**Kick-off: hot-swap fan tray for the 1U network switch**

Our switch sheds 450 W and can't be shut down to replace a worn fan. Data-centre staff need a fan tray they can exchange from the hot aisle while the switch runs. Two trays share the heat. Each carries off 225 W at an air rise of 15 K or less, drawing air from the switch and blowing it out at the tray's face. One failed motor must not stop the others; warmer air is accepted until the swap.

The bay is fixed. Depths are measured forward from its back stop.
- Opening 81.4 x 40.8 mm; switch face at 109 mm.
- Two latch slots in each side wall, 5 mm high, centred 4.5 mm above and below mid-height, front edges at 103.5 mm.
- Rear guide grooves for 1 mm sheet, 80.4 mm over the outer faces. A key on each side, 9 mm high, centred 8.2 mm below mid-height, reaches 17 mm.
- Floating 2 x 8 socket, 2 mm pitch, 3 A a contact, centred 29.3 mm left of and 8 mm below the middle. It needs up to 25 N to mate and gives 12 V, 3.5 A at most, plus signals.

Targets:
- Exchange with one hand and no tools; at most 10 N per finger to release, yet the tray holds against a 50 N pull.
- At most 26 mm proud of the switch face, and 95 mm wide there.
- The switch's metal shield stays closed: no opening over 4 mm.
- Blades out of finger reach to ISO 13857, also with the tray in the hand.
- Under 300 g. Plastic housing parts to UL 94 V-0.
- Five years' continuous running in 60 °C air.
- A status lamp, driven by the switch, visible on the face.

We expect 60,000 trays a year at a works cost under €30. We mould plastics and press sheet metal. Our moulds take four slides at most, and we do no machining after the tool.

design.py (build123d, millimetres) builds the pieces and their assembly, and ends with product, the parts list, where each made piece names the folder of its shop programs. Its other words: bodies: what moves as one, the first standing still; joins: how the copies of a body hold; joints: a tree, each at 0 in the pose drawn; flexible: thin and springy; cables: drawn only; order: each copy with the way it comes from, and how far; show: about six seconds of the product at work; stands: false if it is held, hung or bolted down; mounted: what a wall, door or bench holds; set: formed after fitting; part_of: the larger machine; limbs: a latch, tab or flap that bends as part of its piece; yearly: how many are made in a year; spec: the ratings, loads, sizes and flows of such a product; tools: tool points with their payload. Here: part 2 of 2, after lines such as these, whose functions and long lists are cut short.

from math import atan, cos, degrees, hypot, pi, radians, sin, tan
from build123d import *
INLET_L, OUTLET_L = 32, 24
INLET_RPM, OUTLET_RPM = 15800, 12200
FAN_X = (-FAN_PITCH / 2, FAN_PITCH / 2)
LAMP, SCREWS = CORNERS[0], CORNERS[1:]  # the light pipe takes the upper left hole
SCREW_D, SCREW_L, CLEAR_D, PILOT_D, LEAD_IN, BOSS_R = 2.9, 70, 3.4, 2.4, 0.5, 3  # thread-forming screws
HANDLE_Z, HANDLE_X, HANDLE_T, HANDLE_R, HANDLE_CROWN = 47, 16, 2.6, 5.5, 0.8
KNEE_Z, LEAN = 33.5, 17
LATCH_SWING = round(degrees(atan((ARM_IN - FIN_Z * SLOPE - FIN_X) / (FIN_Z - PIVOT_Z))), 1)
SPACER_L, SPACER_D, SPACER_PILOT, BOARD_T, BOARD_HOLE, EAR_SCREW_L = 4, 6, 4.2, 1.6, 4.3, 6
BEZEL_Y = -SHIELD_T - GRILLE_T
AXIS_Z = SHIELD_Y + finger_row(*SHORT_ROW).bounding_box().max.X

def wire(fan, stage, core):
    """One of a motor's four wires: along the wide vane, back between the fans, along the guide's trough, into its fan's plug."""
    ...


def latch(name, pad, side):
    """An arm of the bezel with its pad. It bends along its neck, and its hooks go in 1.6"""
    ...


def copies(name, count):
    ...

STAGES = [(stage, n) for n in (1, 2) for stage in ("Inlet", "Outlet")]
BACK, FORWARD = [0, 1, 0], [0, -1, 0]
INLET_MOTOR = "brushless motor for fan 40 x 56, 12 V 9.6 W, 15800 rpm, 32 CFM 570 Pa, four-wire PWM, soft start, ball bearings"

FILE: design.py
OUTLET_MOTOR = "brushless outer-rotor motor, 12 V 7.2 W, 12200 rpm, four-wire PWM, soft start, ball bearings"
GREY, BLACK = "#9a9a9c plastic", "#2b282d plastic"

product = {
    "name": "Hot-swap fan tray",
    "yearly": 60000,
    "part_of": "1U network switch",
    "stands": False,
    "mounted": ["Rear bracket-1"],  # the bay carries the ears and the fingers, and the hooks hold the tray in

    "pieces": {
        "Bezel": {"folder": "bezel", "material": "PC-ABS V0", "finish": GREY},
        "Latch pad": {"folder": "latch_pad", "material": "PC-ABS V0", "finish": "#9d9b99 plastic"},
        "Label": {"folder": "label", "material": "PC", "finish": "#827f88 plastic"},
        "Light pipe": {"folder": "light_pipe", "material": "PC", "finish": "clear"},
        "Grille": {"folder": "grille", "material": "steel DC01", "finish": "nickel"},
        "EMI finger frame": {"folder": "finger_frame", "material": "stainless spring steel 301", "finish": "stainless steel", "flexible": True},
        "Inlet frame": {"folder": "inlet_frame", "material": "PBT-GF30 V0", "finish": BLACK},
        "Outlet frame": {"folder": "outlet_frame", "material": "PBT-GF30 V0", "finish": BLACK},
        "Inlet impeller": {"folder": "inlet_impeller", "material": "PBT-GF30 V0", "finish": BLACK},
        "Outlet impeller": {"folder": "outlet_impeller", "material": "PBT-GF30 V0", "finish": BLACK},
        "Rear bracket": {"folder": "rear_bracket", "material": "galvanised steel DX51D", "finish": "zinc steel"},
        "Wire guide": {"folder": "wire_guide", "material": "PBT-GF30 V0", "finish": BLACK},
        "Interface board": {"folder": "board", "material": "FR4", "finish": "green plastic"},
        "Inlet motor stator": {"bought": INLET_MOTOR, "material": "steel", "finish": "copper", "grams": 16, "set": True},
        "Inlet motor rotor": {"bought": INLET_MOTOR, "material": "steel", "finish": "zinc steel", "grams": 10},
        "Outlet motor stator": {"bought": OUTLET_MOTOR, "material": "steel", "finish": "copper", "grams": 13, "set": True},
        "Outlet motor rotor": {"bought": OUTLET_MOTOR, "material": "steel", "finish": "zinc steel", "grams": 8},
        "Blind-mate plug": {"bought": "blind-mate plug 2 x 8, 2 mm pitch, right angle, staged pins, 3 A a pin", "material": "LCP", "finish": "black plastic", "grams": 2.2},
        "Fan header": {"bought": "shrouded wire-to-board header 2 x 4, 2 mm pitch, 3 A a pin", "material": "PA6", "finish": "white plastic", "grams": 0.4},
        "Fan plug": {"bought": "crimp housing 2 x 4 with contacts, 2 mm pitch, 3 A a pin", "material": "PA6", "finish": "white plastic", "grams": 0.4},
        "Fan screw": {"bought": f"TAPPING {SCREW_D}x{SCREW_L}"},
        "Ear screw": {"bought": "countersunk screw M3 x 6, undercut head, cross recess, locking patch", "material": "steel", "finish": "zinc steel",
                      "grams": 0.4, "threads": [{"male": True, "d": 3, "pitch": 0.5, "from": [0, 0, -1], "to": [0, 0, -EAR_SCREW_L]}]},
        "Spacer": {"bought": "solder-in threaded spacer M3 x 4, outside 6, tinned steel", "material": "steel", "finish": "zinc steel",
                   "grams": 0.7, "threads": [{"male": False, "d": 3, "pitch": 0.5, "from": [0, 0, 0], "to": [0, 0, SPACER_L + BOARD_T - 0.2]}]},
    },
    "bodies": {"frame": [], **{f"{s.lower()} rotor {n}": [f"{s} motor rotor-{n}", f"{s} impeller-{n}"] for s, n in STAGES}},
    "joins": [
        *[[pad, "Bezel-1", "snap"] for pad in copies("Latch pad", 2)],
        ["Label-1", "Bezel-1", "glue"],
        *[[part, "Interface board-1", "solder"] for part in ["Blind-mate plug-1", *copies("Fan header", 2), *copies("Spacer", 2)]],
        *[[f"Fan plug-{n}", f"Fan header-{n}", "snap"] for n in (1, 2)],
        *[[f"Inlet frame-{n}", f"Outlet frame-{n}", "press"] for n in (1, 2)],
        *[[f"{s} motor stator-{n}", f"{s} frame-{n}", "stake"] for s, n in STAGES],
        *[[f"{s} impeller-{n}", f"{s} motor rotor-{n}", "glue"] for s, n in STAGES],
    ],
    "joints": [{"name": f"{s.lower()} {n}", "type": "hinge", "on": "frame", "moves": f"{s.lower()} rotor {n}",
                "at": [FAN_X[n - 1], OUTLET_L, AXIS_Z], "axis": BACK} for s, n in STAGES],
    "limbs": [latch("left latch", "Latch pad-1", -1), latch("right latch", "Latch pad-2", 1)],
    "cables": [wire(fan, stage, core) for fan in (0, 1) for stage in (0, 1) for core in range(4)],  # crimped into the plugs when each fan is built
    "order": [
        {"put": ["Bezel-1"]},
        *[{"put": [f"Latch pad-{n}"], "from": [side * sin(radians(LEAN)), -cos(radians(LEAN)), 0], "travel": 20} for n, side in ((1, 1), (2, -1))],
        {"put": ["Label-1"], "from": FORWARD, "travel": 30},
        {"put": ["Grille-1"], "from": BACK, "travel": 10},
        {"put": ["EMI finger frame-1"], "from": BACK, "travel": 15},
        *[{"group": f"{s} wheel {n}", "steps": [  # glued and balanced while both planes are open
            {"put": [f"{s} motor rotor-{n}"]},
            {"put": [f"{s} impeller-{n}"], "from": BACK if s == "Inlet" else FORWARD, "travel": 35}]} for s, n in STAGES],
        *[{"group": f"{s} stage {n}", "steps": [
            {"put": [f"{s} frame-{n}"]},
            {"put": [f"{s} motor stator-{n}"], "from": way, "travel": 35},  # pressed and flared before the rotor is clipped in, so the bearings take no load
            {"put": [f"@{s} wheel {n}"], "from": way, "travel": 35}]} for s, n in STAGES for way in [BACK if s == "Inlet" else FORWARD]],
        *[step for n in (1, 2) for step in (  # each fan is closed and run in before it goes on
            {"group": f"fan {n}", "steps": [{"put": [f"@Outlet stage {n}"]}, {"put": [f"@Inlet stage {n}"], "from": BACK, "travel": 10}]},
            {"put": [f"@fan {n}"], "from": BACK, "travel": 60})],
        {"put": ["Rear bracket-1"], "from": BACK, "travel": 10},
        {"put": ["Wire guide-1"], "from": BACK, "travel": 30},
        {"put": copies("Fan screw", len(SCREWS)), "from": BACK, "travel": 95},
        {"put": ["Light pipe-1"], "from": BACK, "travel": 110},
        {"group": "board", "steps": [
            {"put": ["Interface board-1"]},
            {"put": copies("Spacer", 2), "from": [-1, 0, 0], "travel": 5},
            {"put": ["Blind-mate plug-1", *copies("Fan header", 2)], "from": [1, 0, 0], "travel": 5}]},
        {"put": ["@board"], "path": [[2, 0, 0], [0, 30, 0]]},
        {"put": copies("Ear screw", 2), "from": [-1, 0, 0], "travel": 12},
        {"put": copies("Fan plug", 2), "from": [1, 0, 0], "travel": 6},
    ],
    "show": [
        {"move": {"left latch": LATCH_SWING, "right latch": LATCH_SWING}, "seconds": 1},
        {"move": {"left latch": 0, "right latch": 0}, "seconds": 0.7},
        {"light": True, "seconds": 0.5},
        {"move": {f"{s.lower()} {n}": 1440 if s == "Inlet" else -round(1440 * OUTLET_RPM / INLET_RPM) for s, n in STAGES}, "seconds": 4, "steady": True},
    ],
    "spec": {
        "volts": 12, "watts": 34, "grams": 270,
        "mates": [["Inlet frame-1", "fan 40"], ["Outlet frame-1", "fan 40"]],
        "swap": {"pull": FORWARD, "grip": "Bezel-1", "release": "right latch", "tools": False},  # both latches are squeezed
        "air": {"in": BACK, "watts": 225, "rise": 15},  # this tray's half of the switch's heat
        "loads": [{"on": "Bezel-1", "newtons": 50, "way": FORWARD, "at": [0, BEZEL_Y - HANDLE_Z + HANDLE_T, AXIS_Z]}],
    },
}
